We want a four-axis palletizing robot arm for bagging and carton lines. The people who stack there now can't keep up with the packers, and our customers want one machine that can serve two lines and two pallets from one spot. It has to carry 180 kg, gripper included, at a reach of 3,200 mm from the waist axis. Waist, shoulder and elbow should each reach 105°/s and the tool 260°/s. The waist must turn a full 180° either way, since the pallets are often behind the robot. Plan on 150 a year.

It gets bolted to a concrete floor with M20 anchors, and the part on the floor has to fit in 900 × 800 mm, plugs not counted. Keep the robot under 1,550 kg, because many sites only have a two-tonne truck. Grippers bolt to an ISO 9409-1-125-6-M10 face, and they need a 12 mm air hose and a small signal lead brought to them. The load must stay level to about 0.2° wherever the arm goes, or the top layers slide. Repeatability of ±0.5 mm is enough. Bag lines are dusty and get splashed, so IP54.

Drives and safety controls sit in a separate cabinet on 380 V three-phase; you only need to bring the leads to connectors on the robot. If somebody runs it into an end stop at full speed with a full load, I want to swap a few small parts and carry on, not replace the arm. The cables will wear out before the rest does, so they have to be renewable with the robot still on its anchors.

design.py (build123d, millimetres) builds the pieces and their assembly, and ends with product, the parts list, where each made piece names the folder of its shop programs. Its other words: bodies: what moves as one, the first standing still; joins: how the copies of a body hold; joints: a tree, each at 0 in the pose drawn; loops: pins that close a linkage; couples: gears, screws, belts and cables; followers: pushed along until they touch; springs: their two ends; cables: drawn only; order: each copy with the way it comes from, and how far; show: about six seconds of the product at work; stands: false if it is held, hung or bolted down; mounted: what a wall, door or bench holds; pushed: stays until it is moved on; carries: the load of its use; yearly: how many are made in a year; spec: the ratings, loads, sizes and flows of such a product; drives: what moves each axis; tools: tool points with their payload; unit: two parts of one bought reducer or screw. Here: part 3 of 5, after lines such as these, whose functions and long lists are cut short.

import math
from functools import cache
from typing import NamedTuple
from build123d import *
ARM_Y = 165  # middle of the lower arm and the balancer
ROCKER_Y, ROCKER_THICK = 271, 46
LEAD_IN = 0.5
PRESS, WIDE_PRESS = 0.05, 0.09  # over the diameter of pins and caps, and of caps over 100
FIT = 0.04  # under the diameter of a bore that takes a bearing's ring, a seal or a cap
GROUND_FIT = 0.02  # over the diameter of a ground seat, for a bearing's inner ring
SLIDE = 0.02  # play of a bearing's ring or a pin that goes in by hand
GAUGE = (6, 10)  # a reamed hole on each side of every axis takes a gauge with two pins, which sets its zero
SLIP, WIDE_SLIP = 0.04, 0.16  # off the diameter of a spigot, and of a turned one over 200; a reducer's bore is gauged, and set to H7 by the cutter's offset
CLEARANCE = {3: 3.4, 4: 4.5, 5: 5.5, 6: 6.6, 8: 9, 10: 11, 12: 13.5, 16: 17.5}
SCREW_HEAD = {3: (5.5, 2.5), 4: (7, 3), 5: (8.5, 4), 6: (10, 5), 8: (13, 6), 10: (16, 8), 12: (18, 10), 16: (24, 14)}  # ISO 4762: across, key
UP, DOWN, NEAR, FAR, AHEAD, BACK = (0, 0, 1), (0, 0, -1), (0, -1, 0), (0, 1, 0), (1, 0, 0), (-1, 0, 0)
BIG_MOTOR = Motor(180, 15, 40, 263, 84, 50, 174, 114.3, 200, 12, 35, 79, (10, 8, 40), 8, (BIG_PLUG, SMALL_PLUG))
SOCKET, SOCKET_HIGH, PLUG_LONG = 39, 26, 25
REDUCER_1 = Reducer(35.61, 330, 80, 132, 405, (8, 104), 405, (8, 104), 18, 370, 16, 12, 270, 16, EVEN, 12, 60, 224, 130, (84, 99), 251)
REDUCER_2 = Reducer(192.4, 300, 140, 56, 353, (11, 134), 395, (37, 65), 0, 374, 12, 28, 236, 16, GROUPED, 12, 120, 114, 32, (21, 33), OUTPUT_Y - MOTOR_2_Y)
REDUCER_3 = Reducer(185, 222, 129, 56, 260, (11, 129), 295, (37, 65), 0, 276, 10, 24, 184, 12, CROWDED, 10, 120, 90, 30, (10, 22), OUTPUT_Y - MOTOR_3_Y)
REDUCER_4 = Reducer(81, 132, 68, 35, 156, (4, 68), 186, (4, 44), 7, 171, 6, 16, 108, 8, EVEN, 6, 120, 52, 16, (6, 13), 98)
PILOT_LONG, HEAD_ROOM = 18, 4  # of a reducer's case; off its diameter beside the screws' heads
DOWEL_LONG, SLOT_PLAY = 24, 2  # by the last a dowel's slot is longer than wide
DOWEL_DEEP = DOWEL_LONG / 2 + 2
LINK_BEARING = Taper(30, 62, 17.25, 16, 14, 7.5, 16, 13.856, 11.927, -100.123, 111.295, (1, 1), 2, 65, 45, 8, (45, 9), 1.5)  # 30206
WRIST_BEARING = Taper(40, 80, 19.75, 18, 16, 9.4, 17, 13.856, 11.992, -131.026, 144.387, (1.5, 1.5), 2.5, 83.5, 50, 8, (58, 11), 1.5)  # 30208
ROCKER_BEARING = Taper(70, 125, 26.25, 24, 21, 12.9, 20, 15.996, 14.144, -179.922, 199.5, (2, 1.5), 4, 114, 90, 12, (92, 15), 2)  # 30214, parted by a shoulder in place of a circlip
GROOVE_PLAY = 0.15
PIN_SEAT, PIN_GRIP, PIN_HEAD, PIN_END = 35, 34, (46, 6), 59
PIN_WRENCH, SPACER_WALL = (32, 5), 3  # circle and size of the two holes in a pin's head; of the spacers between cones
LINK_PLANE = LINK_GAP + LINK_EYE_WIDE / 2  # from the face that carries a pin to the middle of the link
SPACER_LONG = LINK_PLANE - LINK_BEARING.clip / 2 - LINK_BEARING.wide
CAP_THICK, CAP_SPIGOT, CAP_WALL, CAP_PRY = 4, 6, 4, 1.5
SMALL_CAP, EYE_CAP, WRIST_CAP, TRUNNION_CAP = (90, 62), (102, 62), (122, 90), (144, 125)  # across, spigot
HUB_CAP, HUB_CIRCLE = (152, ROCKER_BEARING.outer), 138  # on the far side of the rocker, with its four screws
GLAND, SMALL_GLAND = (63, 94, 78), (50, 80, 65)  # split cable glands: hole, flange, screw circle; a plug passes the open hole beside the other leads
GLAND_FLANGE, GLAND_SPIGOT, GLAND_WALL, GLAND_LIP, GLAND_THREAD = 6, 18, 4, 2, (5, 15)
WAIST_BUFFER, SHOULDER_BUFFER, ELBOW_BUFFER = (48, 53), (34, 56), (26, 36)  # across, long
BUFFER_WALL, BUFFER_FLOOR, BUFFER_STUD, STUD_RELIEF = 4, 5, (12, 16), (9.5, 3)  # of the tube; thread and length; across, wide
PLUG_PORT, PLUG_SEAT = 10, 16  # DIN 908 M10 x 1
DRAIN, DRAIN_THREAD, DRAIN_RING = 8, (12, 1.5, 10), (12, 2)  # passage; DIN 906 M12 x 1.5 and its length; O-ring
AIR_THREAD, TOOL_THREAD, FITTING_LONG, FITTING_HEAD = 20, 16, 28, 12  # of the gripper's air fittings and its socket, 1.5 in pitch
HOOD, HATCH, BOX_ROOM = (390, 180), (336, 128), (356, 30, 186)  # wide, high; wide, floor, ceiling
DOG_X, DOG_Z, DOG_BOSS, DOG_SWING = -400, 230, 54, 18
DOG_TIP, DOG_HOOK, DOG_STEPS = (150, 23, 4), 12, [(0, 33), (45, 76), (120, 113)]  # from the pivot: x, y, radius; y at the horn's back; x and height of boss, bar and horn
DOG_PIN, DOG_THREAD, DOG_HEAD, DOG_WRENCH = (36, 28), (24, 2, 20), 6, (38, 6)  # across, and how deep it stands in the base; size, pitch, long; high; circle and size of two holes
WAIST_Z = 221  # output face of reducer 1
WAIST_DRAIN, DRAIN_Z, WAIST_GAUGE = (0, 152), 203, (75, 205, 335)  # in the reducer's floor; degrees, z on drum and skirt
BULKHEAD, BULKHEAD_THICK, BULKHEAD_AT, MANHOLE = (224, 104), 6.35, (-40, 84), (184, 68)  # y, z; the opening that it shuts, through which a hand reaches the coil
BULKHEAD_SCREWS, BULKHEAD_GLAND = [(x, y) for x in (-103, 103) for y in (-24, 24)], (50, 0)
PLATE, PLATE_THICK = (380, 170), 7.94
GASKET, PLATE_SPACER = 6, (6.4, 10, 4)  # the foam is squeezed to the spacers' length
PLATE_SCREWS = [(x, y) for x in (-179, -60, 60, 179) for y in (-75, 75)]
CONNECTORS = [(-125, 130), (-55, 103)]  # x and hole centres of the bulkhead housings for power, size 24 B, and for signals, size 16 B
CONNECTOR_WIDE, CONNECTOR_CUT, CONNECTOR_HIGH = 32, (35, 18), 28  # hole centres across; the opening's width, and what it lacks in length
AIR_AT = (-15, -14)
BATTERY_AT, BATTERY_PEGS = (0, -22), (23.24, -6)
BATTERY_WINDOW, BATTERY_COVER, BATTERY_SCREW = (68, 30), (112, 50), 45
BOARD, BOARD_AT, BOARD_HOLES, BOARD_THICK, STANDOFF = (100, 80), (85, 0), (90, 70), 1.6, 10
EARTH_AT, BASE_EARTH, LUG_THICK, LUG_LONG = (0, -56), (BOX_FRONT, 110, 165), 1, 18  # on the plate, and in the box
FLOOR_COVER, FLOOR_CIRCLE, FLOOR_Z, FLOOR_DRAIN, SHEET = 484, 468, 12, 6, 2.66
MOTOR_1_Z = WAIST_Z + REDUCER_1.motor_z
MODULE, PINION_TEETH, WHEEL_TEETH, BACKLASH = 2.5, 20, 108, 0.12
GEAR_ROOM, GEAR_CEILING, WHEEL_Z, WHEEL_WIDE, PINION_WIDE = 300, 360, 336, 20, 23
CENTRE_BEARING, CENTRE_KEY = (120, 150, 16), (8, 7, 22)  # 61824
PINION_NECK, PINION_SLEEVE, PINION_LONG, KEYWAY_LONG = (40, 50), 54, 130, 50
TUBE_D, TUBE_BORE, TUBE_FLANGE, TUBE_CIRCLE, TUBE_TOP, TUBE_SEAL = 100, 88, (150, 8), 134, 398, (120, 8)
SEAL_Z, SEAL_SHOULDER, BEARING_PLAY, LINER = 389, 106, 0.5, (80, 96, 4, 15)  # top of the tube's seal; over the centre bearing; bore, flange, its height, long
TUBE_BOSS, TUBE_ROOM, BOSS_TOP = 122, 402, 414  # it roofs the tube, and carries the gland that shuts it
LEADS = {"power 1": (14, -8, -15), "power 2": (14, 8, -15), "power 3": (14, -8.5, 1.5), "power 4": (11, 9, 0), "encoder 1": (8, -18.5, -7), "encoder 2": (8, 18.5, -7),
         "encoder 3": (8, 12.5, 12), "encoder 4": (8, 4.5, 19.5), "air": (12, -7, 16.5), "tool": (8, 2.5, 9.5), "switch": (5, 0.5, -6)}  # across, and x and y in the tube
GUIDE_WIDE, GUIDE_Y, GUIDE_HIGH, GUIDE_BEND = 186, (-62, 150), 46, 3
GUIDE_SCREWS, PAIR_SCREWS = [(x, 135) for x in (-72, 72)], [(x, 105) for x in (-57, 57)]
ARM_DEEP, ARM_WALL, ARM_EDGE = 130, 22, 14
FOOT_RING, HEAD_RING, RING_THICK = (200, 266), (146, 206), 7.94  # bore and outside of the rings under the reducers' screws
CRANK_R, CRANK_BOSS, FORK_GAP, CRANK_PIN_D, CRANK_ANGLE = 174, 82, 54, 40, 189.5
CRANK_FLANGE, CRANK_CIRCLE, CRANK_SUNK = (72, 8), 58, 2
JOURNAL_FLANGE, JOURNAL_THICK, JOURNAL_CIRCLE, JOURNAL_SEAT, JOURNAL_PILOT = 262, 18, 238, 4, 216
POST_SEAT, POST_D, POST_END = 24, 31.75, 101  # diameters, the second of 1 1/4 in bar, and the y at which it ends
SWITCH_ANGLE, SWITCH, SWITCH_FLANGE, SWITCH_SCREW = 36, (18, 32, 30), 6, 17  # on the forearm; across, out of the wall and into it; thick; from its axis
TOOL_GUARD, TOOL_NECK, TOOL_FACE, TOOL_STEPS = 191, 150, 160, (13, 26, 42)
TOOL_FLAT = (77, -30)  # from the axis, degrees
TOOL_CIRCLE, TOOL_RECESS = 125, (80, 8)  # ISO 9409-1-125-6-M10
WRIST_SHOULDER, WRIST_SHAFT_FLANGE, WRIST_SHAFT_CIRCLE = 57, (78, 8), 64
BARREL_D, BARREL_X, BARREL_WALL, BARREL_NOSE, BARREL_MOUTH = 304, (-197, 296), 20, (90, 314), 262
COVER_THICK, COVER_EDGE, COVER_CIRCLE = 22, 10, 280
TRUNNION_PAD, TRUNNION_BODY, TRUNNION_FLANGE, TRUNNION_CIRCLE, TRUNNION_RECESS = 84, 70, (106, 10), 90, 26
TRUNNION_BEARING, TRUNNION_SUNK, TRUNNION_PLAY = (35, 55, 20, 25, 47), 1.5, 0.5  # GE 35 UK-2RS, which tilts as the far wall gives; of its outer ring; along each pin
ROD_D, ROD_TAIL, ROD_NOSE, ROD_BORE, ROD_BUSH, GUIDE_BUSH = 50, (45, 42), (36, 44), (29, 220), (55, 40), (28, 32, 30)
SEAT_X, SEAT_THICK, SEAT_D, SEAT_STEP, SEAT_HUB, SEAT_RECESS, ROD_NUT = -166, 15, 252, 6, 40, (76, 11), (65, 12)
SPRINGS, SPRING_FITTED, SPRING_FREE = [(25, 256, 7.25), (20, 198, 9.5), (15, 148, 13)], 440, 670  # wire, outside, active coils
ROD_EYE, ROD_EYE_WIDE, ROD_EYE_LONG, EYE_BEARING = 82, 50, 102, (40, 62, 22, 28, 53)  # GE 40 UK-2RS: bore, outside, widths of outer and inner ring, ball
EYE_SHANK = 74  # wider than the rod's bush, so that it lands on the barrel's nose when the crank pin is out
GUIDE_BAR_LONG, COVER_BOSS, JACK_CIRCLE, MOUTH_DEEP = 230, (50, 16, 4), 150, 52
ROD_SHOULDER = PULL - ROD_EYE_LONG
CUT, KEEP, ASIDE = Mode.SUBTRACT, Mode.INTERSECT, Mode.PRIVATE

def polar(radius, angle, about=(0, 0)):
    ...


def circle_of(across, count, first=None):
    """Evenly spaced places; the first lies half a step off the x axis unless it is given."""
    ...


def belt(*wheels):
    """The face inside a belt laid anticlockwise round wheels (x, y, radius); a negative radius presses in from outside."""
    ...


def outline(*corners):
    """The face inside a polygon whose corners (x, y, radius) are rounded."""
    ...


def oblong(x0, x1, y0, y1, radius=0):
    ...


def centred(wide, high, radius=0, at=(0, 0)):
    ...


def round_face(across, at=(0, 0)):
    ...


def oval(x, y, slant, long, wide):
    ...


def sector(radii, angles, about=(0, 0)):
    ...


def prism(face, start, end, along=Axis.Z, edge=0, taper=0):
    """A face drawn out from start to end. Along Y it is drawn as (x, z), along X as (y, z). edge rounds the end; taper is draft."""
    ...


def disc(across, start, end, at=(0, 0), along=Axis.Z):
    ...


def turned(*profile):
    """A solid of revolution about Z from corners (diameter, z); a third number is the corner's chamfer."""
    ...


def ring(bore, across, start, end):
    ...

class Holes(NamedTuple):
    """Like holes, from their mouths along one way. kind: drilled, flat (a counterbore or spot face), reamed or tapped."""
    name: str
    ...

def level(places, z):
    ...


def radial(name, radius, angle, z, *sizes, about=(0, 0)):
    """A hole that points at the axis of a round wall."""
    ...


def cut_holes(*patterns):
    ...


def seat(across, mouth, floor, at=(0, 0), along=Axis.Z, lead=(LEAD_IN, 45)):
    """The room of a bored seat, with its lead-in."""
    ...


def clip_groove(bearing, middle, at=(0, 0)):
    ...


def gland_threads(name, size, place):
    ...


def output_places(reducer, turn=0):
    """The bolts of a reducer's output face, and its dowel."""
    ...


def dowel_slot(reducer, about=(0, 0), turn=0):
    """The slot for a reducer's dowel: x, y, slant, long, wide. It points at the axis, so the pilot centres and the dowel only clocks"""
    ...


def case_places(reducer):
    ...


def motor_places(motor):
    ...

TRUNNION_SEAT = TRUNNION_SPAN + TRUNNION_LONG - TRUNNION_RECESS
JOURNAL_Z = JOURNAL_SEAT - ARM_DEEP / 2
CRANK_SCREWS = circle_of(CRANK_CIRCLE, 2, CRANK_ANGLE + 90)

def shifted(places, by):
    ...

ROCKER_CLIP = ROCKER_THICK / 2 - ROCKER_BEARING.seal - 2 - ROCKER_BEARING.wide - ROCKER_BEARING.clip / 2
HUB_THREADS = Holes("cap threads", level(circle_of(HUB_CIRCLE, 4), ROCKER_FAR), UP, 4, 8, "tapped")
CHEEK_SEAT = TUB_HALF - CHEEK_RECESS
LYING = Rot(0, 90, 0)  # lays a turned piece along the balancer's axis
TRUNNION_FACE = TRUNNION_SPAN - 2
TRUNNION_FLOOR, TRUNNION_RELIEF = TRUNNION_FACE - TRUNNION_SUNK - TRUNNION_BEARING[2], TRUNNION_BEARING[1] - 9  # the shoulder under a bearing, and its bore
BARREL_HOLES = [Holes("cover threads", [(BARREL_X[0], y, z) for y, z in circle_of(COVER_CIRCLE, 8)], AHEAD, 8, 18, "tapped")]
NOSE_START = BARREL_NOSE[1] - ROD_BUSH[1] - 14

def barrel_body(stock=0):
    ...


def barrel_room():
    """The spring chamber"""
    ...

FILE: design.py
def make_balancer_barrel():
    with BuildPart() as barrel:
        add(barrel_body())
        add(barrel_room(), mode=CUT)
        add(seat(BARREL_MOUTH, BARREL_X[0], BARREL_X[0] + MOUTH_DEEP).moved(LYING), mode=CUT)
        add(seat(ROD_BUSH[0], BARREL_NOSE[1], NOSE_START - 1).moved(LYING), mode=CUT)
        for way in (-1, 1):
            add(seat(TRUNNION_BEARING[1] - FIT, way * TRUNNION_FACE, way * TRUNNION_FLOOR), mode=CUT)
            add(disc(TRUNNION_RELIEF, way * TRUNNION_FACE, way * (BARREL_MOUTH / 2 - 8)), mode=CUT)
        cut_holes(*BARREL_HOLES)
    return barrel.part


# ================================================================ turned, milled and cut pieces
def cap(across, spigot, press=PRESS):
    """A round cap, whose spigot is so much over size, and which is prised out by the chamfer under its rim; z = 0 is the face that it sits on."""
    with BuildPart() as lid:
        add(turned((0, CAP_THICK), (across, CAP_THICK, 1), (across, 0, CAP_PRY), (spigot + press, 0), (spigot + press, -CAP_SPIGOT, LEAD_IN), (spigot - 2 * CAP_WALL, -CAP_SPIGOT), (spigot - 2 * CAP_WALL, 1), (0, 1)))
    return lid.part


def make_small_cap():
    return cap(*SMALL_CAP)


def make_eye_cap():
    return cap(*EYE_CAP)


def make_wrist_cap():
    return cap(*WRIST_CAP)


def make_trunnion_cap():
    return cap(*TRUNNION_CAP, WIDE_PRESS)


HUB_CAP_HOLES = Holes("screw holes", level(circle_of(HUB_CIRCLE, 4), CAP_THICK), DOWN, CLEARANCE[HUB_THREADS.d], CAP_THICK + 1)


def make_hub_cap():
    """It slips in by hand and is screwed down on flange sealant, so that no press bears on the arm's bearings"""
    with BuildPart() as lid:
        add(cap(*HUB_CAP, -FIT - WIDE_SLIP))
        cut_holes(HUB_CAP_HOLES)
    return lid.part


def sleeve(bore, across, long):
    with BuildPart() as tube:
        add(turned((bore, 0, LEAD_IN), (across, 0, 1), (across, long, 1), (bore, long, LEAD_IN)))
    return tube.part


WRIST_SLEEVE_LONG, PIVOT_SPACER_HALF = CHEEK_SEAT + 2 - WRIST_SHOULDER, WRIST_SHOULDER - WRIST_BEARING.cone
CRANK_SPACER_LONG = (FORK_GAP - EYE_BEARING[3]) / 2 - 1  # the fork stays as cast


def make_link_spacer():
    return sleeve(LINK_BEARING.bore + 0.1, LINK_BEARING.land, SPACER_LONG)


def make_wrist_sleeve():
    return sleeve(WRIST_BEARING.bore + 0.1, WRIST_BEARING.land - SLIP, WRIST_SLEEVE_LONG)


def make_pivot_spacer():
    """The fitter faces it to the length that gives the wrist's two bearings their preload."""
    return sleeve(WRIST_BEARING.bore + 0.1, WRIST_BEARING.bore + 2 * SPACER_WALL, 2 * PIVOT_SPACER_HALF)


def make_crank_spacer():
    return sleeve(CRANK_PIN_D + 0.2, CRANK_PIN_D + 8, CRANK_SPACER_LONG)


def bearing_seat(b, shoulder, nut, end):
    """The corners of a shaft from its shoulder on: the seat that two cones slide onto, and the thread for their nut."""
    return (b.bore - SLIDE, shoulder), (b.bore - SLIDE, nut - 3), (b.bore - SLIP, nut - 2), (b.bore - SLIP, end, 1.5), (0, end)


PIN_NUT = 2 * LINK_PLANE - SPACER_LONG
PIN_HOLES = Holes("wrench holes", level(circle_of(PIN_WRENCH[0], 2, 0), -PIN_GRIP - PIN_HEAD[1]), UP, PIN_WRENCH[1], PIN_HEAD[1] - 2)


def make_link_pin():
    """It goes in by hand, and its M30 x 1.5 nut clamps casting, spacers and cones together; z = 0 is the face of the casting."""
    head, top, shank = PIN_HEAD[0], -PIN_GRIP - PIN_HEAD[1], PIN_SEAT - SLIDE
    with BuildPart() as pin:
        add(turned((0, top), (head, top, 1), (head, -PIN_GRIP), (shank, -PIN_GRIP), (shank, -1, 1), *bearing_seat(LINK_BEARING, -1, PIN_NUT, PIN_END)))
        cut_holes(PIN_HOLES)
    return pin.part


POST_SHANK, POST_LONG = ROCKER_THICK - 2, ROCKER_Y - ROCKER_THICK / 2 - POST_END


def make_stop_post():
    """Its end passes 4 mm over the limit switch, which stops the forearm 22 degrees above the level, 15 short of the top link's dead centre. It touches nothing"""
    with BuildPart() as post:
        add(turned((0, -POST_SHANK), (POST_SEAT + PRESS, -POST_SHANK, 1), (POST_SEAT + PRESS, 0), (POST_D, 0), (POST_D, POST_LONG, LEAD_IN), (0, POST_LONG)))
    return post.part


def bolt_ring(sizes, reducer):
    """It spreads the load of a reducer's screws over the aluminium"""
    with BuildPart() as plate:
        with BuildSketch():
            Circle(sizes[1] / 2)
            Circle(sizes[0] / 2, mode=CUT)
            with Locations(*output_places(reducer)[0]):
                Circle(CLEARANCE[reducer.screw] / 2, mode=CUT)
        extrude(amount=RING_THICK)
    return plate.part


def make_foot_ring():
    return bolt_ring(FOOT_RING, REDUCER_2)


def make_head_ring():
    return bolt_ring(HEAD_RING, REDUCER_3)


WRIST_NUT, WRIST_SHAFT_END = WRIST_SHOULDER + WRIST_SLEEVE_LONG, CHEEK_SEAT + 14
WRIST_SHAFT_HOLES = [Holes("screw holes", level(circle_of(WRIST_SHAFT_CIRCLE, 4), -CHEEK_SEAT - WRIST_SHAFT_FLANGE[1]), UP, CLEARANCE[6], WRIST_SHAFT_FLANGE[1] + 1)]


def make_wrist_shaft():
    """Its end has an M40 x 1.5 thread."""
    flange, top, land = WRIST_SHAFT_FLANGE[0], -CHEEK_SEAT - WRIST_SHAFT_FLANGE[1], WRIST_BEARING.land - SLIP
    with BuildPart() as shaft:
        add(turned((0, top), (flange, top, 1), (flange, -CHEEK_SEAT), (land, -CHEEK_SEAT), (land, -WRIST_SHOULDER, 1), *bearing_seat(WRIST_BEARING, -WRIST_SHOULDER, WRIST_NUT, WRIST_SHAFT_END)))
        cut_holes(*WRIST_SHAFT_HOLES)
    return shaft.part


JOURNAL_Y = ARM_Y - JOURNAL_Z
JOURNAL_SHOULDER = ROCKER_Y - ROCKER_CLIP - ROCKER_BEARING.clip / 2 - ROCKER_BEARING.wide - JOURNAL_Y
JOURNAL_NUT = JOURNAL_SHOULDER + 2 * ROCKER_BEARING.wide + ROCKER_BEARING.clip
JOURNAL_END = JOURNAL_NUT + ROCKER_BEARING.nut[1] + 1
JOURNAL_HOLES = [Holes("screw holes", level(circle_of(JOURNAL_CIRCLE, 8), JOURNAL_THICK), DOWN, CLEARANCE[10], JOURNAL_THICK + 1),
                 Holes("counterbores", level(circle_of(JOURNAL_CIRCLE, 8), JOURNAL_THICK), DOWN, 17.5, 11, "flat")]


def make_rocker_journal():
    """Its end has an M70 x 2 thread."""
    pilot, land = JOURNAL_PILOT - WIDE_SLIP, ROCKER_BEARING.land
    with BuildPart() as journal:
        add(turned((0, -6), (pilot, -6, 1), (pilot, 0), (JOURNAL_FLANGE, 0, 1), (JOURNAL_FLANGE, JOURNAL_THICK, 1), (land, JOURNAL_THICK), (land, JOURNAL_SHOULDER, 1), *bearing_seat(ROCKER_BEARING, JOURNAL_SHOULDER, JOURNAL_NUT, JOURNAL_END)))
        cut_holes(*JOURNAL_HOLES)
    return journal.part


CRANK_PIN_LONG = ARM_DEEP - 2 * CRANK_SUNK
CRANK_PIN_HOLES = [Holes("screw holes", level(CRANK_SCREWS, -CRANK_FLANGE[1]), UP, CLEARANCE[6], CRANK_FLANGE[1] + 1), Holes("puller's thread", [(0, 0, -CRANK_FLANGE[1])], UP, 10, 16, "tapped")]


def make_crank_pin():
    """Its flange keeps it from turning in the aluminium fork."""
    (flange, thick), shank = CRANK_FLANGE, CRANK_PIN_D - SLIP
    with BuildPart() as pin:
        add(turned((0, -thick), (flange, -thick, 1), (flange, 0), (shank, 0), (shank, CRANK_PIN_LONG, 2), (0, CRANK_PIN_LONG)))
        cut_holes(*CRANK_PIN_HOLES)
    return pin.part


TRUNNION_MIDDLE = TRUNNION_FLOOR + TRUNNION_BEARING[2] / 2
TRUNNION_SHOULDER = TRUNNION_SEAT - TRUNNION_MIDDLE - TRUNNION_BEARING[3] / 2 - TRUNNION_PLAY
TRUNNION_HOLES = [Holes("screw holes", level(circle_of(TRUNNION_CIRCLE, 4), -TRUNNION_FLANGE[1]), UP, CLEARANCE[8], TRUNNION_FLANGE[1] + 1)]


def make_trunnion_pin():
    (flange, thick), body, race, end = TRUNNION_FLANGE, TRUNNION_BODY - SLIP, TRUNNION_BEARING[0] - SLIDE, TRUNNION_SHOULDER + TRUNNION_BEARING[3] + 1
    with BuildPart() as pin:
        add(turned((0, -thick), (flange, -thick, 1), (flange, 0), (body, 0), (body, TRUNNION_SHOULDER, 1), (race, TRUNNION_SHOULDER), (race, end, 1.5), (0, end)))
        cut_holes(*TRUNNION_HOLES)
    return pin.part


TOOL_SUNK = 22
TOOL_HOLES = [
    Holes("bolt holes", level(output_places(REDUCER_4)[0], -TOOL_STEPS[2]), UP, CLEARANCE[REDUCER_4.screw], TOOL_STEPS[2] + 1),
    Holes("counterbores", level(output_places(REDUCER_4)[0], -TOOL_STEPS[2]), UP, 14, TOOL_SUNK, "flat"),
    Holes("tool threads", level(circle_of(TOOL_CIRCLE, 6), -TOOL_STEPS[2]), UP, 10, 18, "tapped"),
    Holes("tool dowel hole", [(TOOL_CIRCLE / 2, 0, -TOOL_STEPS[2])], UP, 10, 12, "reamed"),
    Holes("port seat", [(0, 0, TOOL_RECESS[1] - TOOL_STEPS[2])], UP, PLUG_SEAT, 4, "flat"),
    Holes("grease port", [(0, 0, TOOL_RECESS[1] + 4 - TOOL_STEPS[2])], UP, PLUG_PORT, TOOL_STEPS[2] - TOOL_RECESS[1] - 1, "tapped", 1),
    radial("gauge hole", TOOL_GUARD / 2, 90, 1.5 - TOOL_STEPS[0] / 2, *GAUGE, "reamed"),
]


def make_tool_flange():
    """z = 0 is the output face of reducer 4; the face for the tool is ISO 9409-1-125-6-M10."""
    guard, neck, face = (-z for z in TOOL_STEPS)
    with BuildPart() as flange:
        add(turned((0, 3), (TOOL_GUARD, 3, 1), (TOOL_GUARD, guard, 1), (TOOL_NECK, guard), (TOOL_NECK, neck), (TOOL_FACE, neck), (TOOL_FACE, face, 1), (0, face)))
        add(seat(REDUCER_4.carrier, 3, 0), mode=CUT)
        add(seat(TOOL_RECESS[0], face, face + TOOL_RECESS[1]), mode=CUT)
        add(prism(oblong(TOOL_FLAT[0], TOOL_FACE, -TOOL_FACE / 2, TOOL_FACE / 2), face, neck).moved(Rot(0, 0, TOOL_FLAT[1])), mode=CUT)
        add(prism(oval(*dowel_slot(REDUCER_4)), 1, -DOWEL_DEEP), mode=CUT)
        cut_holes(*TOOL_HOLES)
    return flange.part


TUBE_HOLES = [Holes("screw holes", level(circle_of(TUBE_CIRCLE, 4), -TUBE_FLANGE[1]), UP, CLEARANCE[6], TUBE_FLANGE[1] + 1)]
TUBE_LONG, TUBE_LEAD = TUBE_TOP - WAIST_Z, (94, 8)  # the taper leads it through its seal


def make_cable_tube():
    flange, thick = TUBE_FLANGE
    with BuildPart() as tube:
        add(turned((TUBE_BORE, -thick, 1), (flange, -thick, 1), (flange, 0), (TUBE_D - SLIP, 0), (TUBE_D - SLIP, TUBE_LONG - TUBE_LEAD[1]), (TUBE_LEAD[0], TUBE_LONG), (TUBE_BORE, TUBE_LONG, 1)))
        cut_holes(*TUBE_HOLES)
    return tube.part


def gear_face(teeth):
    """Involute teeth at 20 degrees, with a tooth on the x axis."""
    pitch = MODULE * teeth / 2
    base, root, tip = pitch * math.cos(math.radians(20)), pitch - 1.25 * MODULE, pitch + MODULE
    involute = lambda r: math.degrees(math.tan(a := math.acos(min(1, base / r))) - a)
    half = lambda r: math.degrees((math.pi * MODULE - 2 * BACKLASH) / 4 / pitch) + involute(pitch) - involute(r)
    radii = [max(base, root), pitch, tip]
    edges = []
    for k in range(teeth):
        middle, following = 360 * k / teeth, 360 * (k + 1) / teeth
        rise, fall = [polar(r, middle - half(r)) for r in radii], [polar(r, middle + half(r)) for r in radii[::-1]]
        edges += [Edge.make_three_point_arc(*rise), Edge.make_line(rise[-1], fall[0]), Edge.make_three_point_arc(*fall)]
        gap = [fall[-1], *([polar(root, middle + half(root)), polar(root, following - half(root))] if base > root else []), polar(radii[0], following - half(radii[0]))]
        edges += [Edge.make_line(a, b) for a, b in zip(gap, gap[1:])]
    return Face(Wire(edges))


def keyway_top(shaft, key):
    """From the axis to the floor of a hub's keyway, DIN 6885."""
    return shaft / 2 + key[1] * 0.4 + 0.1


PINION_Z = WHEEL_Z - 1
PINION_FLOOR = MOTOR_1_Z - BIG_MOTOR.shaft_long - PINION_Z
PINION_RELIEF = (43, PINION_LONG - KEYWAY_LONG - 6, 6)  # chip room under the keyway: across, from, wide
PINION_SUNK = (14, 9)
WHEEL_HUB = (136, GEAR_CEILING - WHEEL_Z)


def make_pinion():
    with BuildPart() as pinion:
        extrude(gear_face(PINION_TEETH), PINION_WIDE)
        add(turned((0, PINION_WIDE), (PINION_NECK[0], PINION_WIDE), PINION_NECK, (PINION_SLEEVE, PINION_NECK[1]), (PINION_SLEEVE, PINION_LONG, 1), (0, PINION_LONG)))
        add(seat(BIG_MOTOR.shaft, PINION_LONG, PINION_FLOOR), mode=CUT)
        add(disc(PINION_RELIEF[0], PINION_RELIEF[1], PINION_RELIEF[1] + PINION_RELIEF[2]), mode=CUT)
        add(prism(oblong(0, keyway_top(BIG_MOTOR.shaft, BIG_MOTOR.key), -BIG_MOTOR.key[0] / 2, BIG_MOTOR.key[0] / 2), PINION_LONG - KEYWAY_LONG - 1, PINION_LONG + 1), mode=CUT)
        cut_holes(Holes("screw hole", [(0, 0, 0)], UP, CLEARANCE[8], PINION_FLOOR + 1), Holes("counterbore", [(0, 0, 0)], UP, *PINION_SUNK, "flat"))
    return pinion.part


def make_centre_wheel():
    """A light press on the reducer's gear: the key drives it, and the upper bearing's ring holds it on its shoulder."""
    with BuildPart() as wheel:
        extrude(gear_face(WHEEL_TEETH), WHEEL_WIDE)
        add(disc(WHEEL_HUB[0], WHEEL_WIDE, WHEEL_HUB[1]))
        for mouth in (0, WHEEL_HUB[1]):
            add(seat(CENTRE_BEARING[0], mouth, WHEEL_WIDE / 2), mode=CUT)
        add(prism(oblong(0, keyway_top(CENTRE_BEARING[0], CENTRE_KEY), -CENTRE_KEY[0] / 2, CENTRE_KEY[0] / 2), -1, WHEEL_HUB[1] + 1), mode=CUT)
    return wheel.part


COVER_SUNK = 10
COVER_HOLES = [Holes("screw holes", level(circle_of(COVER_CIRCLE, 8), -COVER_THICK), UP, CLEARANCE[8], COVER_THICK + 1),
               Holes("counterbores", level(circle_of(COVER_CIRCLE, 8), -COVER_THICK), UP, 14, COVER_SUNK, "flat"),
               Holes("centre hole", [(0, 0, -COVER_THICK)], UP, CLEARANCE[10], COVER_THICK + COVER_BOSS[2] + 1),
               Holes("centre counterbore", [(0, 0, -COVER_THICK)], UP, 17.5, 12, "flat"),
               Holes("port seats", level(circle_of(JACK_CIRCLE, 2), -COVER_THICK), UP, PLUG_SEAT, 4, "flat"),
               Holes("jacking threads", level(circle_of(JACK_CIRCLE, 2), 4 - COVER_THICK), UP, PLUG_PORT, COVER_THICK + COVER_BOSS[2] - 2, "tapped", 1)]


def make_balancer_cover():
    """Two screws in place of its grease plugs take the springs' load off the rod, so that the crank pin goes in and out by hand."""
    boss, high, floor = COVER_BOSS
    with BuildPart() as cover:
        add(turned((0, -COVER_THICK), (BARREL_D, -COVER_THICK), (BARREL_D, 0, LEAD_IN), (BARREL_MOUTH - WIDE_SLIP, 0), (BARREL_MOUTH - WIDE_SLIP, floor, 1), (boss, floor), (boss, high, 1), (0, high)))
        fillet(cover.faces().sort_by(Axis.Z)[0].edges(), COVER_EDGE)
        add(seat(GUIDE_BUSH[0], high, floor), mode=CUT)
        cut_holes(*COVER_HOLES)
    return cover.part


GUIDE_BAR_THREAD = Holes("thread", [(0, 0, 0)], UP, 10, 22, "tapped")


def make_guide_bar():
    with BuildPart() as bar:
        add(turned((0, 0), (GUIDE_BUSH[0] - SLIP, 0, 1), (GUIDE_BUSH[0] - SLIP, GUIDE_BAR_LONG, 2), (0, GUIDE_BAR_LONG)))
        cut_holes(GUIDE_BAR_THREAD)
    return bar.part


ROD_START = SEAT_X + SEAT_HUB - ROD_TAIL[1]
ROD_END = ROD_SHOULDER + ROD_NOSE[1]
ROD_RELIEF = (ROD_NOSE[0] - 3, 4)
ROD_VENT = Holes("vent", [(0, ROD_D / 2, ROD_START + ROD_BORE[1] - 6)], NEAR, 4, ROD_D / 2 - 10)


def make_pull_rod():
    """z is measured from the trunnions; the tail has an M45 x 1.5 thread, the nose M36 x 2."""
    across, tail, nose = ROD_D - SLIP, ROD_TAIL[0], ROD_NOSE[0]
    with BuildPart() as rod:
        add(turned((0, ROD_START), (tail, ROD_START, 1.2), (tail, SEAT_X + SEAT_HUB), (across, SEAT_X + SEAT_HUB), (across, ROD_SHOULDER, 1), (nose, ROD_SHOULDER), (nose, ROD_END, 1.5), (0, ROD_END)))
        add(ring(ROD_RELIEF[0], nose + 1, ROD_SHOULDER, ROD_SHOULDER + ROD_RELIEF[1]), mode=CUT)
        add(disc(ROD_BORE[0], ROD_START - 1, ROD_START + ROD_BORE[1]), mode=CUT)
        add(seat(GUIDE_BUSH[1], ROD_START, ROD_START + GUIDE_BUSH[2]), mode=CUT)
        cut_holes(ROD_VENT)
    return rod.part


SEAT_STEPS = [(outside - 2 * wire - 4, SEAT_STEP * (k + 1)) for k, (wire, outside, _) in enumerate(SPRINGS)]  # each centres a spring


def make_spring_seat():
    (d1, z1), (d2, z2), (d3, _) = SEAT_STEPS
    with BuildPart() as plate:
        add(turned((0, -SEAT_THICK), (SEAT_D, -SEAT_THICK, 1), (SEAT_D, 0, 1), (d1, 0), (d1, z1, 1), (d2, z1), (d2, z2, 1), (d3, z2), (d3, SEAT_HUB, 1), (0, SEAT_HUB)))
        add(seat(SEAT_RECESS[0], -SEAT_THICK, SEAT_RECESS[1]), mode=CUT)
        add(seat(ROD_TAIL[0] + 0.2, SEAT_HUB, 0), mode=CUT)
    return plate.part


def spring(k):
    """Coiled hot from 51CrV4 bar and tempered to 1450 MPa, with closed and ground ends, peened and set; the middle one is left-handed."""
    # Solid, the three see 740 to 760 MPa of the 810 to 870 that EN 13906-1 allows such bar. With the coil's curvature it is 460 upright, 610 at 60 degrees forward and 790 at 90.
    wire, outside, _ = SPRINGS[k]
    with BuildPart() as coil:
        add(ring(outside - 2 * wire, outside, 0, SPRING_FITTED))
    return coil.part


def make_outer_spring():
    return spring(0)


def make_middle_spring():
    return spring(1)


def make_inner_spring():
    return spring(2)


EYE_THREAD = Holes("rod thread", [(-ROD_EYE_LONG, 0, 0)], AHEAD, ROD_NOSE[0], ROD_NOSE[1] + 4, "tapped", 2)
EYE_LOCK = Holes("set screw's thread", [(ROD_NOSE[1] / 2 - ROD_EYE_LONG, 0, ROD_EYE_WIDE / 2)], DOWN, 6, 10, "tapped")
EYE_OUTLINE = [(0, 0, ROD_EYE / 2), *[(6 - ROD_EYE_LONG, way * (EYE_SHANK / 2 - 6), 6) for way in (1, -1)]]
EYE_CLIP = (EYE_BEARING[2] + LINK_BEARING.clip + GROOVE_PLAY) / 2


def make_rod_eye():
    half = ROD_EYE_WIDE / 2
    with BuildPart() as eye:
        add(prism(belt(*EYE_OUTLINE), -half, half))
        add(seat(EYE_BEARING[1] - FIT, half, -EYE_BEARING[2] / 2), mode=CUT)
        add(clip_groove(LINK_BEARING, EYE_CLIP), mode=CUT)
        add(disc(EYE_BEARING[1] - 6, -half - 1, 0), mode=CUT)
        cut_holes(EYE_THREAD, EYE_LOCK)
    return eye.part


DOG_NOSE = [(DOG_TIP[0] - DOG_TIP[2], way * (DOG_TIP[1] - DOG_TIP[2]), DOG_TIP[2]) for way in (-1, 1)]
DOG_BAR, DOG_HORN = [(0, 0, DOG_BOSS / 2), *DOG_NOSE], [*DOG_NOSE, *[(DOG_STEPS[2][0] + 3, way * (DOG_HOOK - 2), 3) for way in (1, -1)]]
DOG_GRIP, DOG_END = DOG_STEPS[0][1] + 0.3, -DOG_PIN[1] - DOG_THREAD[2]
DOG_SCREW_HOLES = Holes("wrench holes", level(circle_of(DOG_WRENCH[0], 2, 0), DOG_GRIP + DOG_HEAD), DOWN, DOG_WRENCH[1], DOG_HEAD - 3)


def make_stop_dog():
    """Its horn swings aside before the turntable's striker, so that axis 1 reaches 180 degrees either way; the hook on it keeps the striker from slipping off.
    The bar meets a buffer close under the horn, so that the pivot takes a fifth of the blow."""
    (_, boss), (bar_x, bar), (_, horn) = DOG_STEPS
    with BuildPart() as dog:
        add(prism(belt(*DOG_BAR), 0, bar))
        add(prism(belt(*DOG_HORN), bar, horn))
        add(prism(oblong(-DOG_BOSS, bar_x, -DOG_BOSS, DOG_BOSS), boss, bar), mode=CUT)
        add(seat(DOG_PIN[0], 0, boss + 1), mode=CUT)
    return dog.part


def make_dog_screw():
    """Its shank stands in the base's bore, so that the thread sees no shear; z = 0 is the dog's underside."""
    (across, deep), (d, pitch, _), top = DOG_PIN, DOG_THREAD, DOG_GRIP + DOG_HEAD
    with BuildPart() as screw:
        add(turned((0, DOG_END), (d, DOG_END, 1.5), (d, -deep), (across - SLIP, -deep, 1), (across - SLIP, DOG_GRIP), (DOG_BOSS, DOG_GRIP), (DOG_BOSS, top, 1), (0, top)))
        add(ring(d - 1.5 * pitch, d + 1, -deep - 2 * pitch, -deep), mode=CUT)
        cut_holes(DOG_SCREW_HOLES)
    return screw.part


def buffer(across, long, wall=0):
    """A slug, or a tube with that wall, on a stud; z = 0 is its seat."""
    stud, stud_long = BUFFER_STUD
    with BuildPart() as body:
        add(turned((0, -stud_long), (stud, -stud_long, 1.2), (stud, 0), (across, 0), (across, long, LEAD_IN), (0, long)))
        add(ring(STUD_RELIEF[0], stud + 1, -STUD_RELIEF[1], 0), mode=CUT)
        if wall:
            add(disc(across - 2 * wall, BUFFER_FLOOR, long), mode=CUT)
    return body.part


def make_buffer():
    return buffer(*WAIST_BUFFER, BUFFER_WALL)


def make_shoulder_buffer():
    return buffer(*SHOULDER_BUFFER)


def make_elbow_buffer():
    return buffer(*ELBOW_BUFFER)


CONNECTOR_SCREWS = [(x + sx * CONNECTOR_WIDE / 2, sy * long / 2) for x, long in CONNECTORS for sx in (-1, 1) for sy in (-1, 1)]
WINDOW_AT = (BOARD_AT[0] + BATTERY_AT[0], BOARD_AT[1] - BATTERY_AT[1])

BATTERY_SCREWS = [(way * BATTERY_SCREW, 0) for way in (-1, 1)]
BOARD_SCREWS = [(sx * BOARD_HOLES[0] / 2, sy * BOARD_HOLES[1] / 2) for sx in (-1, 1) for sy in (-1, 1)]
PLATE_HOLES = [Holes("screw holes", level(PLATE_SCREWS, PLATE_THICK), DOWN, CLEARANCE[6], PLATE_THICK + 1),
               Holes("connector threads", level(CONNECTOR_SCREWS, PLATE_THICK), DOWN, 4, PLATE_THICK + 2, "tapped"),
               Holes("standoff threads", level(shifted(BOARD_SCREWS, BOARD_AT), PLATE_THICK), DOWN, 3, PLATE_THICK + 2, "tapped"),
               Holes("earth and cover threads", level([EARTH_AT, *shifted(BATTERY_SCREWS, WINDOW_AT)], PLATE_THICK), DOWN, 6, PLATE_THICK + 2.5, "tapped"),
               Holes("air thread", level([AIR_AT], PLATE_THICK), DOWN, AIR_THREAD, PLATE_THICK + 3, "tapped", 1.5)]


def plate_blank():
    with BuildPart() as blank:
        with BuildSketch():
            RectangleRounded(*PLATE, 8)
            for x, long in CONNECTORS:
                with Locations((x, 0)):
                    RectangleRounded(CONNECTOR_CUT[0], long - CONNECTOR_CUT[1], 3, mode=CUT)
            with Locations(WINDOW_AT):
                RectangleRounded(*BATTERY_WINDOW, 5, mode=CUT)
        extrude(amount=PLATE_THICK)
    return blank.part


def make_connector_plate():
    with BuildPart() as plate:
        add(plate_blank())
        cut_holes(*PLATE_HOLES)
    return plate.part


def gasket(outside, inside, radius, screws):
    """Closed-cell foam, at its free thickness; it holds the spacers in its holes."""
    with BuildPart() as foam:
        with BuildSketch():
            RectangleRounded(*outside, 8)
            RectangleRounded(*inside, radius, mode=CUT)
            with Locations(*screws):
                Circle(PLATE_SPACER[1] / 2, mode=CUT)
        extrude(amount=GASKET)
    return foam.part


def make_plate_gasket():
    return gasket(PLATE, HATCH, 12, PLATE_SCREWS)


def make_bulkhead_gasket():
    return gasket(BULKHEAD, MANHOLE, 12, BULKHEAD_SCREWS)


BULKHEAD_THREADS = gland_threads("gland", GLAND, Pos(*BULKHEAD_GLAND, BULKHEAD_THICK))._replace(depth=BULKHEAD_THICK + 2)


def bulkhead_blank():
    with BuildPart() as blank:
        with BuildSketch():
            RectangleRounded(*BULKHEAD, 8)
            with Locations(BULKHEAD_GLAND):
                Circle(GLAND[0] / 2, mode=CUT)
            with Locations(*BULKHEAD_SCREWS):
                Circle(CLEARANCE[6] / 2, mode=CUT)
        extrude(amount=BULKHEAD_THICK)
    return blank.part


def make_bulkhead():
    """With its gland it shuts the connector box off from the drum. It comes out through the hatch, so that the coil is renewed with the robot on its anchors"""
    with BuildPart() as plate:
        add(bulkhead_blank())
        cut_holes(BULKHEAD_THREADS)
    return plate.part


def make_battery_gasket():
    return gasket(BATTERY_COVER, BATTERY_WINDOW, 5, BATTERY_SCREWS)


def make_battery_cover():
    """The cell is changed behind it, with the controller on"""
    with BuildPart() as cover:
        with BuildSketch():
            RectangleRounded(*BATTERY_COVER, 8)
            with Locations(*BATTERY_SCREWS):
                Circle(CLEARANCE[6] / 2, mode=CUT)
        extrude(amount=SHEET)
    return cover.part


def make_floor_cover():
    with BuildPart() as cover:
        with BuildSketch():
            Circle(FLOOR_COVER / 2)
            Circle(FLOOR_DRAIN / 2, mode=CUT)
            with Locations(*circle_of(FLOOR_CIRCLE, 6)):
                Circle(CLEARANCE[5] / 2, mode=CUT)
        extrude(amount=SHEET)
    return cover.part


GUIDE_NOTCH = belt((0, 0, TUBE_BOSS / 2 + 2), (0, -TUBE_BOSS, TUBE_BOSS / 2 + 2))


def make_cable_guide():
    """A channel that keeps the leads of motors 1 and 2 together; its notch clears the tube's boss."""
    half, t = GUIDE_WIDE / 2, SHEET
    section = outline((-half, GUIDE_HIGH, 0), (-half, 0, GUIDE_BEND + t), (half, 0, GUIDE_BEND + t), (half, GUIDE_HIGH, 0), (half - t, GUIDE_HIGH, 0), (half - t, t, GUIDE_BEND), (t - half, t, GUIDE_BEND), (t - half, GUIDE_HIGH, 0))
    with BuildPart() as guide:
        add(prism(section, *GUIDE_Y, Axis.Y))
        with BuildSketch():
            add(GUIDE_NOTCH)
            with Locations(*GUIDE_SCREWS, *PAIR_SCREWS):
                Circle(CLEARANCE[6] / 2)
        extrude(amount=t, mode=CUT)
    return guide.part


def make_battery_board():
    with BuildPart() as board:
        with BuildSketch():
            Rectangle(*BOARD)
            with Locations(*BOARD_SCREWS):
                Circle(1.6, mode=CUT)
            with Locations(*shifted([(-BATTERY_PEGS[0], BATTERY_PEGS[1]), (BATTERY_PEGS[0], -BATTERY_PEGS[1])], BATTERY_AT)):
                Circle(1.32, mode=CUT)
        extrude(amount=BOARD_THICK)
    return board.part


# ================================================================ bought: servo motors
def motor_inside(m):
    """Bore for the stator, the bearings' size and where the rear wall starts"""
    return m.frame - 24, (m.shaft + 5, 2 * m.shaft + 10, 18), round(0.68 * m.long)


def motor_ring(m):
    """Bore and cord of the O-ring in the mounting face."""
    return (124, 3) if m is BIG_MOTOR else (116, 2)


def motor_sockets(m):
    """Mouths of the sockets for power with brake, and for the encoder."""
    return [(0, -m.frame / 2 - SOCKET_HIGH, m.socket_z), (0, -m.cap / 2 - SOCKET_HIGH, m.long + SOCKET / 2 + 2)]


def face_groove(bore, cord, z, way):
    return ring(bore - 0.2 * cord, bore + 2.5 * cord, z, z + way * 0.8 * cord)


def motor_housing(m):
    room, (journal, bearing, wide), wall = motor_inside(m)
    with BuildPart() as housing:
        add(prism(centred(m.frame, m.frame, m.frame / 10), 0, m.flange))
        with BuildSketch(Plane.XY.offset(m.flange)):
            Rectangle(m.frame, m.frame)
            with GridLocations(m.frame, m.frame, 2, 2):
                Circle(m.scallop, mode=CUT)
        extrude(amount=m.long - m.flange)
        if m is BIG_MOTOR:
            add(prism(centred(m.cap, m.cap, 2), m.long, m.long + m.cap_long))
            add(prism(round_face(m.cap - 3), m.long + m.cap_long, m.long + m.cap_long + 4, edge=1))
        else:
            add(prism(centred(m.cap, m.cap, m.cap / 3), m.long, m.long + m.cap_long, edge=2))
        add(turned((0, -3.2), (m.spigot - SLIP, -3.2, LEAD_IN), (m.spigot - SLIP, 0), (0, 0)))
        for mouth, (_, thread_d) in zip(motor_sockets(m), m.plugs):
            add(prism(centred(SOCKET, SOCKET, 2, (0, mouth[2])), mouth[1] + SOCKET_HIGH + 4, mouth[1], Axis.Y))
            cut_holes(Holes("socket", [mouth], FAR, thread_d, 14, "flat"))
        cut_holes(Holes("screw holes", level(motor_places(m), 0), UP, CLEARANCE[m.screw], m.flange + 0.5, "flat"))
        add(face_groove(*motor_ring(m), 0, 1), mode=CUT)
        add(turned((0, -4), (journal + 1, -4), (journal + 1, 4), (bearing, 4), (bearing, 4 + wide), (room, 4 + wide), (room, wall), (bearing, wall), (bearing, wall + wide), (room, wall + wide),
                   (room, m.long - 8), (m.cap - 20, m.long - 8), (m.cap - 20, m.long + m.cap_long - 6), (0, m.long + m.cap_long - 6)), mode=CUT)
    return housing.part


def key_span(m):
    """Where the key lies on a motor's shaft."""
    return -14 - m.key[2], -14


def motor_rotor(m):
    room, (journal, _, wide), wall = motor_inside(m)
    core, journal, brake = 0.6 * room - 1, journal - SLIP, wall + wide + 8
    with BuildPart() as rotor:
        add(turned((0, -m.shaft_long), (m.shaft - 0.02, -m.shaft_long, 1), (m.shaft - 0.02, -4), (journal, -4), (journal, 4 + wide), (journal + 8, 4 + wide), (journal + 8, 40), (core, 40), (core, wall - 20), (journal + 8, wall - 20),
                   (journal + 8, wall), (journal, wall), (journal, brake), (room - 24, brake), (room - 24, brake + 5), (m.shaft / 2, brake + 5), (m.shaft / 2, m.long), (9.9, m.long), (9.9, m.long + 25), (0, m.long + 25)))
        add(parallel_key(m.key, 0.02).moved(key_place(m.shaft, m.key, sum(key_span(m)) / 2)), mode=CUT)
        cut_holes(Holes("end thread", [(0, 0, -m.shaft_long)], UP, m.end_screw, 20, "tapped"))
    return rotor.part


def motor_stator(m):
    room, _, wall = motor_inside(m)
    with BuildPart() as stator:
        add(ring(0.6 * room, room, 40, wall - 20))
        add(ring(0.6 * room + 8, room - 14, 26, wall - 6))
    return stator.part


def motor_brake(m):
    room, (journal, _, wide), wall = motor_inside(m)
    plate = wall + wide + 8
    with BuildPart() as brake:
        add(ring(journal + 12, room, wall + wide, m.long - 10))
        add(disc(room - 20, plate - 0.2, plate + 5.2), mode=CUT)
    return brake.part


def motor_encoder(m):
    with BuildPart() as encoder:
        add(ring(10, m.cap - 20, m.long + 4, m.long + 30))
    return encoder.part


def motor_bearing(m):
    bore, across, wide = motor_inside(m)[1]
    with BuildPart() as bearing:
        add(ring(bore, across, 0, wide))
        for z in (0, wide - 1):
            add(ring(bore + 9, across - 9, z, z + 1), mode=CUT)
    return bearing.part


def motor_plug(across, thread_d):
    with BuildPart() as plug:
        add(turned((0, -10), (thread_d, -10, 1), (thread_d, 0), (across, 0), (across, PLUG_LONG, 1.5), (0, PLUG_LONG)))
    return plug.part


# ================================================================ bought: cycloidal reducers, with plain teeth
def hollow(r):
    return r is REDUCER_1


def main_bearings(r):
    """Ball size and the heights of the two rows."""
    return 0.04 * r.carrier, (0.26 * r.long, 0.89 * r.long)


def disc_levels(r):
    """Where the output plate ends, the discs' thickness and where the hold flange starts."""
    return 0.38 * r.long, 0.18 * r.long, 0.77 * r.long


def crank_sizes(r):
    """Across a crank's shaft and its eccentrics, and their throw."""
    return 0.07 * r.carrier, 0.1 * r.carrier, 0.005 * r.carrier


def case_ring(r):
    """Bore and cord of the O-ring on the case, and its height."""
    cord = 2 if r is REDUCER_4 else 3
    return (r.carrier + 8, cord, r.case_z[1] - 0.3 * cord) if hollow(r) else (round(r.case - 1.6 * cord), cord, r.flange_z[1] + PILOT_LONG / 2)


def output_ring(r):
    """Bore and cord of the O-ring on the output face, between the grease and the bolts."""
    cord = case_ring(r)[1]
    return TUBE_D + 10 if hollow(r) else 2 * r.cranks - r.sun + 2 * cord, cord


def output_depth(r):
    return min(2 * r.screw + 3, round(disc_levels(r)[0] - 3))


def cut_raceways(r):
    ball, rows = main_bearings(r)
    with Locations(*[(0, 0, z) for z in rows]):
        Torus(r.carrier / 2, ball / 2 + 0.05, mode=CUT)


def reducer_case(r):
    (start, end), (flange_start, flange_end), (bore, cord, z) = r.case_z, r.flange_z, case_ring(r)
    with BuildPart() as case:
        if hollow(r):
            add(turned((0, start), (r.case - SLIP, start, 1), (r.case - SLIP, end, 1), (0, end)))
            add(face_groove(bore, cord, end, -1), mode=CUT)
        else:
            add(disc(r.case - HEAD_ROOM, start, flange_end))
            add(turned((0, flange_end), (r.case - SLIP, flange_end), (r.case - SLIP, flange_end + PILOT_LONG, 1), (r.case - 9, flange_end + PILOT_LONG), (r.case - 9, end), (0, end)))
            add(turned((0, flange_start), (r.flange, flange_start, LEAD_IN), (r.flange, flange_end, LEAD_IN), (0, flange_end)))
            add(ring(bore, r.case + 1, z - 0.68 * cord, z + 0.68 * cord), mode=CUT)
        add(disc(r.carrier + 0.2, start - 1, end + 1), mode=CUT)
        cut_raceways(r)
        cut_holes(Holes("bolt holes", level(case_places(r), flange_start), UP, CLEARANCE[r.case_screw], flange_end - flange_start + 0.5, "flat"))
        if r.sunk:
            cut_holes(Holes("counterbores", level(case_places(r), flange_start), UP, SCREW_HEAD[r.case_screw][0] + 1, r.sunk, "flat"))
    return case.part


def reducer_carrier(r):
    plate, _, hold = disc_levels(r)
    bolts, dowel = output_places(r)
    with BuildPart() as carrier:
        add(turned((0, 0), (r.carrier - SLIP, 0, LEAD_IN), (r.carrier - SLIP, plate), (0, plate)))
        add(disc(r.carrier - SLIP, hold, r.long))
        for at in circle_of(r.cranks + 0.1 * r.carrier, 3, 60):
            add(disc(0.16 * r.carrier, plate, hold, at))
        cut_raceways(r)
        for at in circle_of(r.cranks, 3, 0):
            add(disc(crank_sizes(r)[0] + 0.05, 0.1 * r.long * hollow(r), r.long + 1, at), mode=CUT)
        if hollow(r):
            add(turned((0, -1), (TUBE_D, -1), (TUBE_D, plate - 4), (r.bore + 8, plate - 4), (r.bore + 8, r.long - CENTRE_BEARING[2]), (CENTRE_BEARING[1], r.long - CENTRE_BEARING[2]), (CENTRE_BEARING[1], r.long + 1), (0, r.long + 1)), mode=CUT)
            cut_holes(Holes("tube threads", level(circle_of(TUBE_CIRCLE, 4), 0), UP, 6, 14, "tapped"), Holes("drain hole", level([WAIST_DRAIN], 0), UP, DRAIN, plate + 1, "flat"))
            add(face_groove(*DRAIN_RING, 0, 1).moved(Pos(*WAIST_DRAIN)), mode=CUT)
        else:
            add(disc(r.bore, -1, r.long + 1), mode=CUT)
            add(disc(2 * r.cranks - r.sun + 1, -1, r.planets_z[1] + 1), mode=CUT)
        add(face_groove(*output_ring(r), 0, 1), mode=CUT)
        cut_holes(Holes("threads", level(bolts, 0), UP, r.screw, output_depth(r), "flat"), Holes("dowel hole", level(dowel, 0), UP, r.dowel, DOWEL_LONG / 2, "flat"))
    return carrier.part


def cycloidal_disc(r):
    _, eccentric, throw = crank_sizes(r)
    with BuildPart() as plate:
        with BuildSketch():
            Circle(r.carrier / 2 - throw - 0.2)
            Circle(r.bore / 2 + throw, mode=CUT)
            with Locations(*circle_of(r.cranks, 3, 0)):
                Circle(eccentric / 2 + 0.02, mode=CUT)
            with Locations(*circle_of(r.cranks + 0.1 * r.carrier, 3, 60)):
                Circle(0.08 * r.carrier + 2 * throw, mode=CUT)
        extrude(amount=disc_levels(r)[1])
    return plate.part


def disc_places(r):
    (plate, thick, hold), throw = disc_levels(r), crank_sizes(r)[2]
    return [Pos(throw, 0, plate + 0.01 * r.long), Pos(-throw, 0, hold - thick - 0.01 * r.long)]


def reducer_crank(r):
    shaft, eccentric, _ = crank_sizes(r)
    with BuildPart() as crank:
        add(disc(shaft, *((0.1 * r.long, r.planets_z[1]) if hollow(r) else (r.planets_z[0], r.long))))
        add(disc(r.cranks - r.sun - 0.2, *r.planets_z))
        for place in disc_places(r):
            add(disc(eccentric, 0, disc_levels(r)[1]).moved(place))
    return crank.part


def main_bearing(r):
    with BuildPart() as row:
        Torus(r.carrier / 2, main_bearings(r)[0] / 2)
    return row.part


def input_gear(r, m):
    tip, floor, mouth, outside = r.planets_z[0], r.motor_z - m.shaft_long, r.motor_z - 7, r.bore - 4
    with BuildPart() as gear:
        add(turned((CLEARANCE[m.end_screw], tip), (r.sun, tip), (r.sun, floor - 10), (outside, floor - 6), (outside, mouth, 1), (m.shaft, mouth, LEAD_IN), (m.shaft, floor), (CLEARANCE[m.end_screw], floor)))
        add(prism(oblong(0, keyway_top(m.shaft, m.key), -m.key[0] / 2, m.key[0] / 2), floor + 8, mouth + 1), mode=CUT)
    return gear.part


CENTRE_KEY_Z = WHEEL_Z - WAIST_Z + WHEEL_HUB[1] / 2


def centre_gear():
    r, (seat_d, _, wide) = REDUCER_1, CENTRE_BEARING
    wheel, top = WHEEL_Z - WAIST_Z, GEAR_CEILING - WAIST_Z + wide
    with BuildPart() as gear:
        add(turned((TUBE_D + 5, r.long - wide), (seat_d, r.long - wide), (seat_d, r.long), (r.sun, r.long), (r.sun, wheel), (seat_d + GROUND_FIT, wheel), (seat_d + GROUND_FIT, top, LEAD_IN), (TUBE_D + 5, top)))
        add(parallel_key(CENTRE_KEY, 0.02).moved(key_place(seat_d, CENTRE_KEY, CENTRE_KEY_Z)), mode=CUT)
    return gear.part


# ================================================================ bought: bearings, seals and fasteners
def taper_cup(b):
    slope = math.tan(math.radians(b.angle))
    with BuildPart() as cup:
        add(disc(b.outer, 0, b.cup))
        fillet(cup.faces().sort_by(Axis.Z)[0].edges(), b.corners[1])
        add(turned((0, 0), (0.08 - 2 * b.apex * slope, 0), (0.08 + 2 * (b.cup - b.apex) * slope, b.cup), (0, b.cup)), mode=CUT)
    return cup.part


def taper_cone(b):
    """The inner ring with its rollers and cage."""
    half, lean = math.radians(b.angle - b.lean), math.radians(b.lean)
    long, low, high = 0.68 * b.cone, b.wide - 0.87 * b.cone, b.wide - 0.19 * b.cone
    small, large = (2 * (z - b.apex) * math.tan(lean - half) + 0.1 for z in (low, high))
    cage = [((b.bore + b.outer) / 2 + 0.4 * b.roller + way * 0.82 * b.cone * math.tan(lean), (low + high) / 2 + way * 0.41 * b.cone) for way in (-1, 1)]
    with BuildPart() as cone:
        add(turned((b.bore, b.wide - b.cone), (small + 0.24 * b.roller, b.wide - b.cone), (small + 0.24 * b.roller, low), (small, low), (large, high), (large + 0.7 * b.roller, high), (large + 0.7 * b.roller, b.wide), (b.bore, b.wide)))
        fillet(cone.faces().sort_by(Axis.Z)[-1].edges().sort_by(SortBy.RADIUS)[0], b.corners[0])
        with Locations(*[Rot(0, 0, 360 * k / b.rollers) * Pos(0, 0, b.apex) * Rot(0, b.lean, 0) * Pos(0, 0, b.reach) for k in range(b.rollers)]):
            Cone((b.reach - long / 2) * math.tan(half), (b.reach + long / 2) * math.tan(half), long)
        add(turned(*cage, *[(d - 0.24 * b.roller, z) for d, z in cage[::-1]]))
    return cone.part


def cone_gap(b):
    return b.clip + 2 * (b.wide - b.cone)


def cone_spacer(b):
    """It sets the preload of a pair, so that their nut can be drawn tight."""
    with BuildPart() as spacer:
        add(ring(b.bore + 0.1, b.bore + 2 * SPACER_WALL, -cone_gap(b) / 2, cone_gap(b) / 2))
    return spacer.part


def bore_circlip(b):
    with BuildPart() as clip:
        extrude(sector((0.44 * b.outer, b.groove / 2), (12, 348)), b.clip / 2, both=True)
    return clip.part


def lip_seal(shaft, across, wide):
    """DIN 3760 A; the air side lies on z = 0."""
    case = [(0.93, 0), (1, 0.1), (1, 0.9), (0.93, 1), (0.76, 1), (0.72, 0.95), (0.72, 0.28)]
    lip = [(0.3, 0.28), (0.25, 0.42), (0.3, 0.56), (0.3, 0.76), (0.36, 0.8), (0.36, 0.88), (0.3, 0.95), (0.23, 0.95), (0, 0.72), (0.205, 0.28), (0.22, 0)]
    with BuildPart() as seal:
        with BuildSketch(Plane.XZ):
            Polygon(*[(shaft / 2 + a * (across - shaft) / 2, b * wide) for a, b in case], *[(shaft / 2 + a * wide, b * wide) for a, b in lip], align=None)
            with Locations((shaft / 2 + 0.34 * wide, 0.66 * wide)):
                Circle(0.07 * wide)  # garter spring
        revolve(axis=Axis.Z)
    return seal.part


def lock_nut(bore, across, high):
    with BuildPart() as nut:
        add(turned((bore, 0), (across, 0, high / 3), (across, high, LEAD_IN), (bore, high)))
        with PolarLocations(across / 2, 4):
            Box(5, 6, 3 * high, mode=CUT)
    return nut.part


def ball_ring(outer):
    bore, across, wide = CENTRE_BEARING
    with BuildPart() as race:
        add(ring(across - 10, across, 0, wide) if outer else ring(bore, bore + 10, 0, wide))
        with Locations((0, 0, wide / 2)):
            Torus((bore + across) / 4, 4.05 if outer else 4, mode=CUT if outer else Mode.ADD)
    return race.part


def spherical_ring(size, outer):
    bore, across, narrow, wide, ball = size
    with BuildPart() as race:
        add(ring(bore, across, *((-narrow / 2, narrow / 2) if outer else (-wide / 2, wide / 2))))
        Sphere(ball / 2 + 0.05 * outer, mode=CUT if outer else KEEP)
    return race.part


def plain_bush(bore, across, long):
    with BuildPart() as bush:
        add(turned((bore, 0), (across + FIT, 0, 0.6), (across + FIT, long, 0.6), (bore, long)))
    return bush.part


def o_ring(bore, cord):
    with BuildPart() as seal:
        Torus((bore + cord) / 2, cord / 2)
    return seal.part


def parallel_key(size, play=0):
    wide, high, long = size
    with BuildPart() as key:
        with BuildSketch():
            SlotOverall(long + play, wide + play)
        extrude(amount=high)
    return key.part


def key_place(shaft, size, z):
    return Plane((shaft / 2 - 0.6 * size[1], 0, z), x_dir=UP, z_dir=AHEAD).location


def hex_socket(key, top, deep):
    with BuildSketch(Plane.XY.offset(top), mode=ASIDE) as socket:
        RegularPolygon(key / 2, 6, major_radius=False)
    extrude(socket.sketch, -deep, mode=CUT)


@cache
def cap_screw(d, long):
    head, key = SCREW_HEAD[d]
    with BuildPart() as screw:
        add(turned((0, -long), (d, -long, min(0.6, d / 10)), (d, 0), (head, 0), (head, d, d / 10), (0, d)))
        hex_socket(key, d, 0.55 * d)
    return screw.part


def set_screw():
    with BuildPart() as screw:
        add(turned((0, -6), (6, -6, 0.6), (6, 0), (0, 0)))
        hex_socket(3, 0, 2.3)
    return screw.part


def plain_ring(bore, across, thick):
    with BuildPart() as washer:
        with BuildSketch():
            Circle(across / 2)
            Circle(bore / 2, mode=CUT)
        extrude(amount=thick)
    return washer.part


def screw_plug():
    with BuildPart() as plug:
        add(turned((0, -8), (PLUG_PORT, -8, 0.7), (PLUG_PORT, 0), (14, 0), (14, 3, LEAD_IN), (0, 3)))
        hex_socket(5, 3, 5)
    return plug.part


def drain_plug():
    d, _, long = DRAIN_THREAD
    with BuildPart() as plug:
        add(turned((0, -long), (d, -long, 1), (d, 0), (0, 0)))
        hex_socket(6, 0, 5)
    return plug.part


def dowel(across):
    with BuildPart() as pin:
        add(turned((0, 0), (across, 0, across / 10), (across, DOWEL_LONG, across / 10), (0, DOWEL_LONG)))
    return pin.part


def limit_switch():
    """An M18 barrel in its flange, with the lead's plug; z = 0 is the wall."""
    across, out, inside = SWITCH
    with BuildPart() as switch:
        add(turned((0, -inside - PLUG_LONG), (across - 3, -inside - PLUG_LONG, 1), (across - 3, -inside), (across, -inside), (across, out, LEAD_IN), (0, out)))
        add(prism(belt((-SWITCH_SCREW, 0, 7), (0, 0, across / 2 + 4), (SWITCH_SCREW, 0, 7), (0, 0, across / 2 + 4)), 0, SWITCH_FLANGE))
        cut_holes(Holes("screw holes", level(circle_of(2 * SWITCH_SCREW, 2, 0), 0), UP, CLEARANCE[5], SWITCH_FLANGE + 1, "flat"))
    return switch.part


def gland_half(size):
    """The two halves close round their insert, and have a seal moulded to flange and joint."""
    hole, flange, circle = size
    bore, lip = hole - 2 * GLAND_WALL, hole - 2 * GLAND_WALL - 2 * GLAND_LIP
    with BuildPart() as half:
        add(turned((lip, -GLAND_SPIGOT), (hole - 1, -GLAND_SPIGOT, 1), (hole - 1, 0), (flange, 0), (flange, GLAND_FLANGE, 1), (lip, GLAND_FLANGE)))
        add(disc(bore, GLAND_LIP - GLAND_SPIGOT, GLAND_FLANGE - GLAND_LIP), mode=CUT)
        cut_holes(Holes("screw holes", level(circle_of(circle, 4), 0), UP, CLEARANCE[GLAND_THREAD[0]], GLAND_FLANGE + 1, "flat"))
        split(bisect_by=Plane.XZ)
    return half.part


def gland_insert(size, lanes):
    """It seals and grips each lead in a hole of its own. It is drawn squeezed, with the slits to its holes shut"""
    with BuildPart() as insert:
        with BuildSketch():
            Circle(size[0] / 2 - GLAND_WALL)
            for name, at in lanes.items():
                with Locations(at):
                    Circle(LEADS[name][0] / 2, mode=CUT)
        extrude(amount=(GLAND_FLANGE + GLAND_SPIGOT) / 2 - GLAND_LIP, both=True)
    return insert.part


def tube_liner():
    bore, flange, high, long = LINER
    with BuildPart() as bush:
        add(turned((bore, -long, 1), (TUBE_BORE + PRESS, -long, 1), (TUBE_BORE + PRESS, 0), (flange, 0), (flange, high), (bore, high)))
        fillet(bush.faces().sort_by(Axis.Z)[-1].inner_wires()[0].edges(), high)
    return bush.part
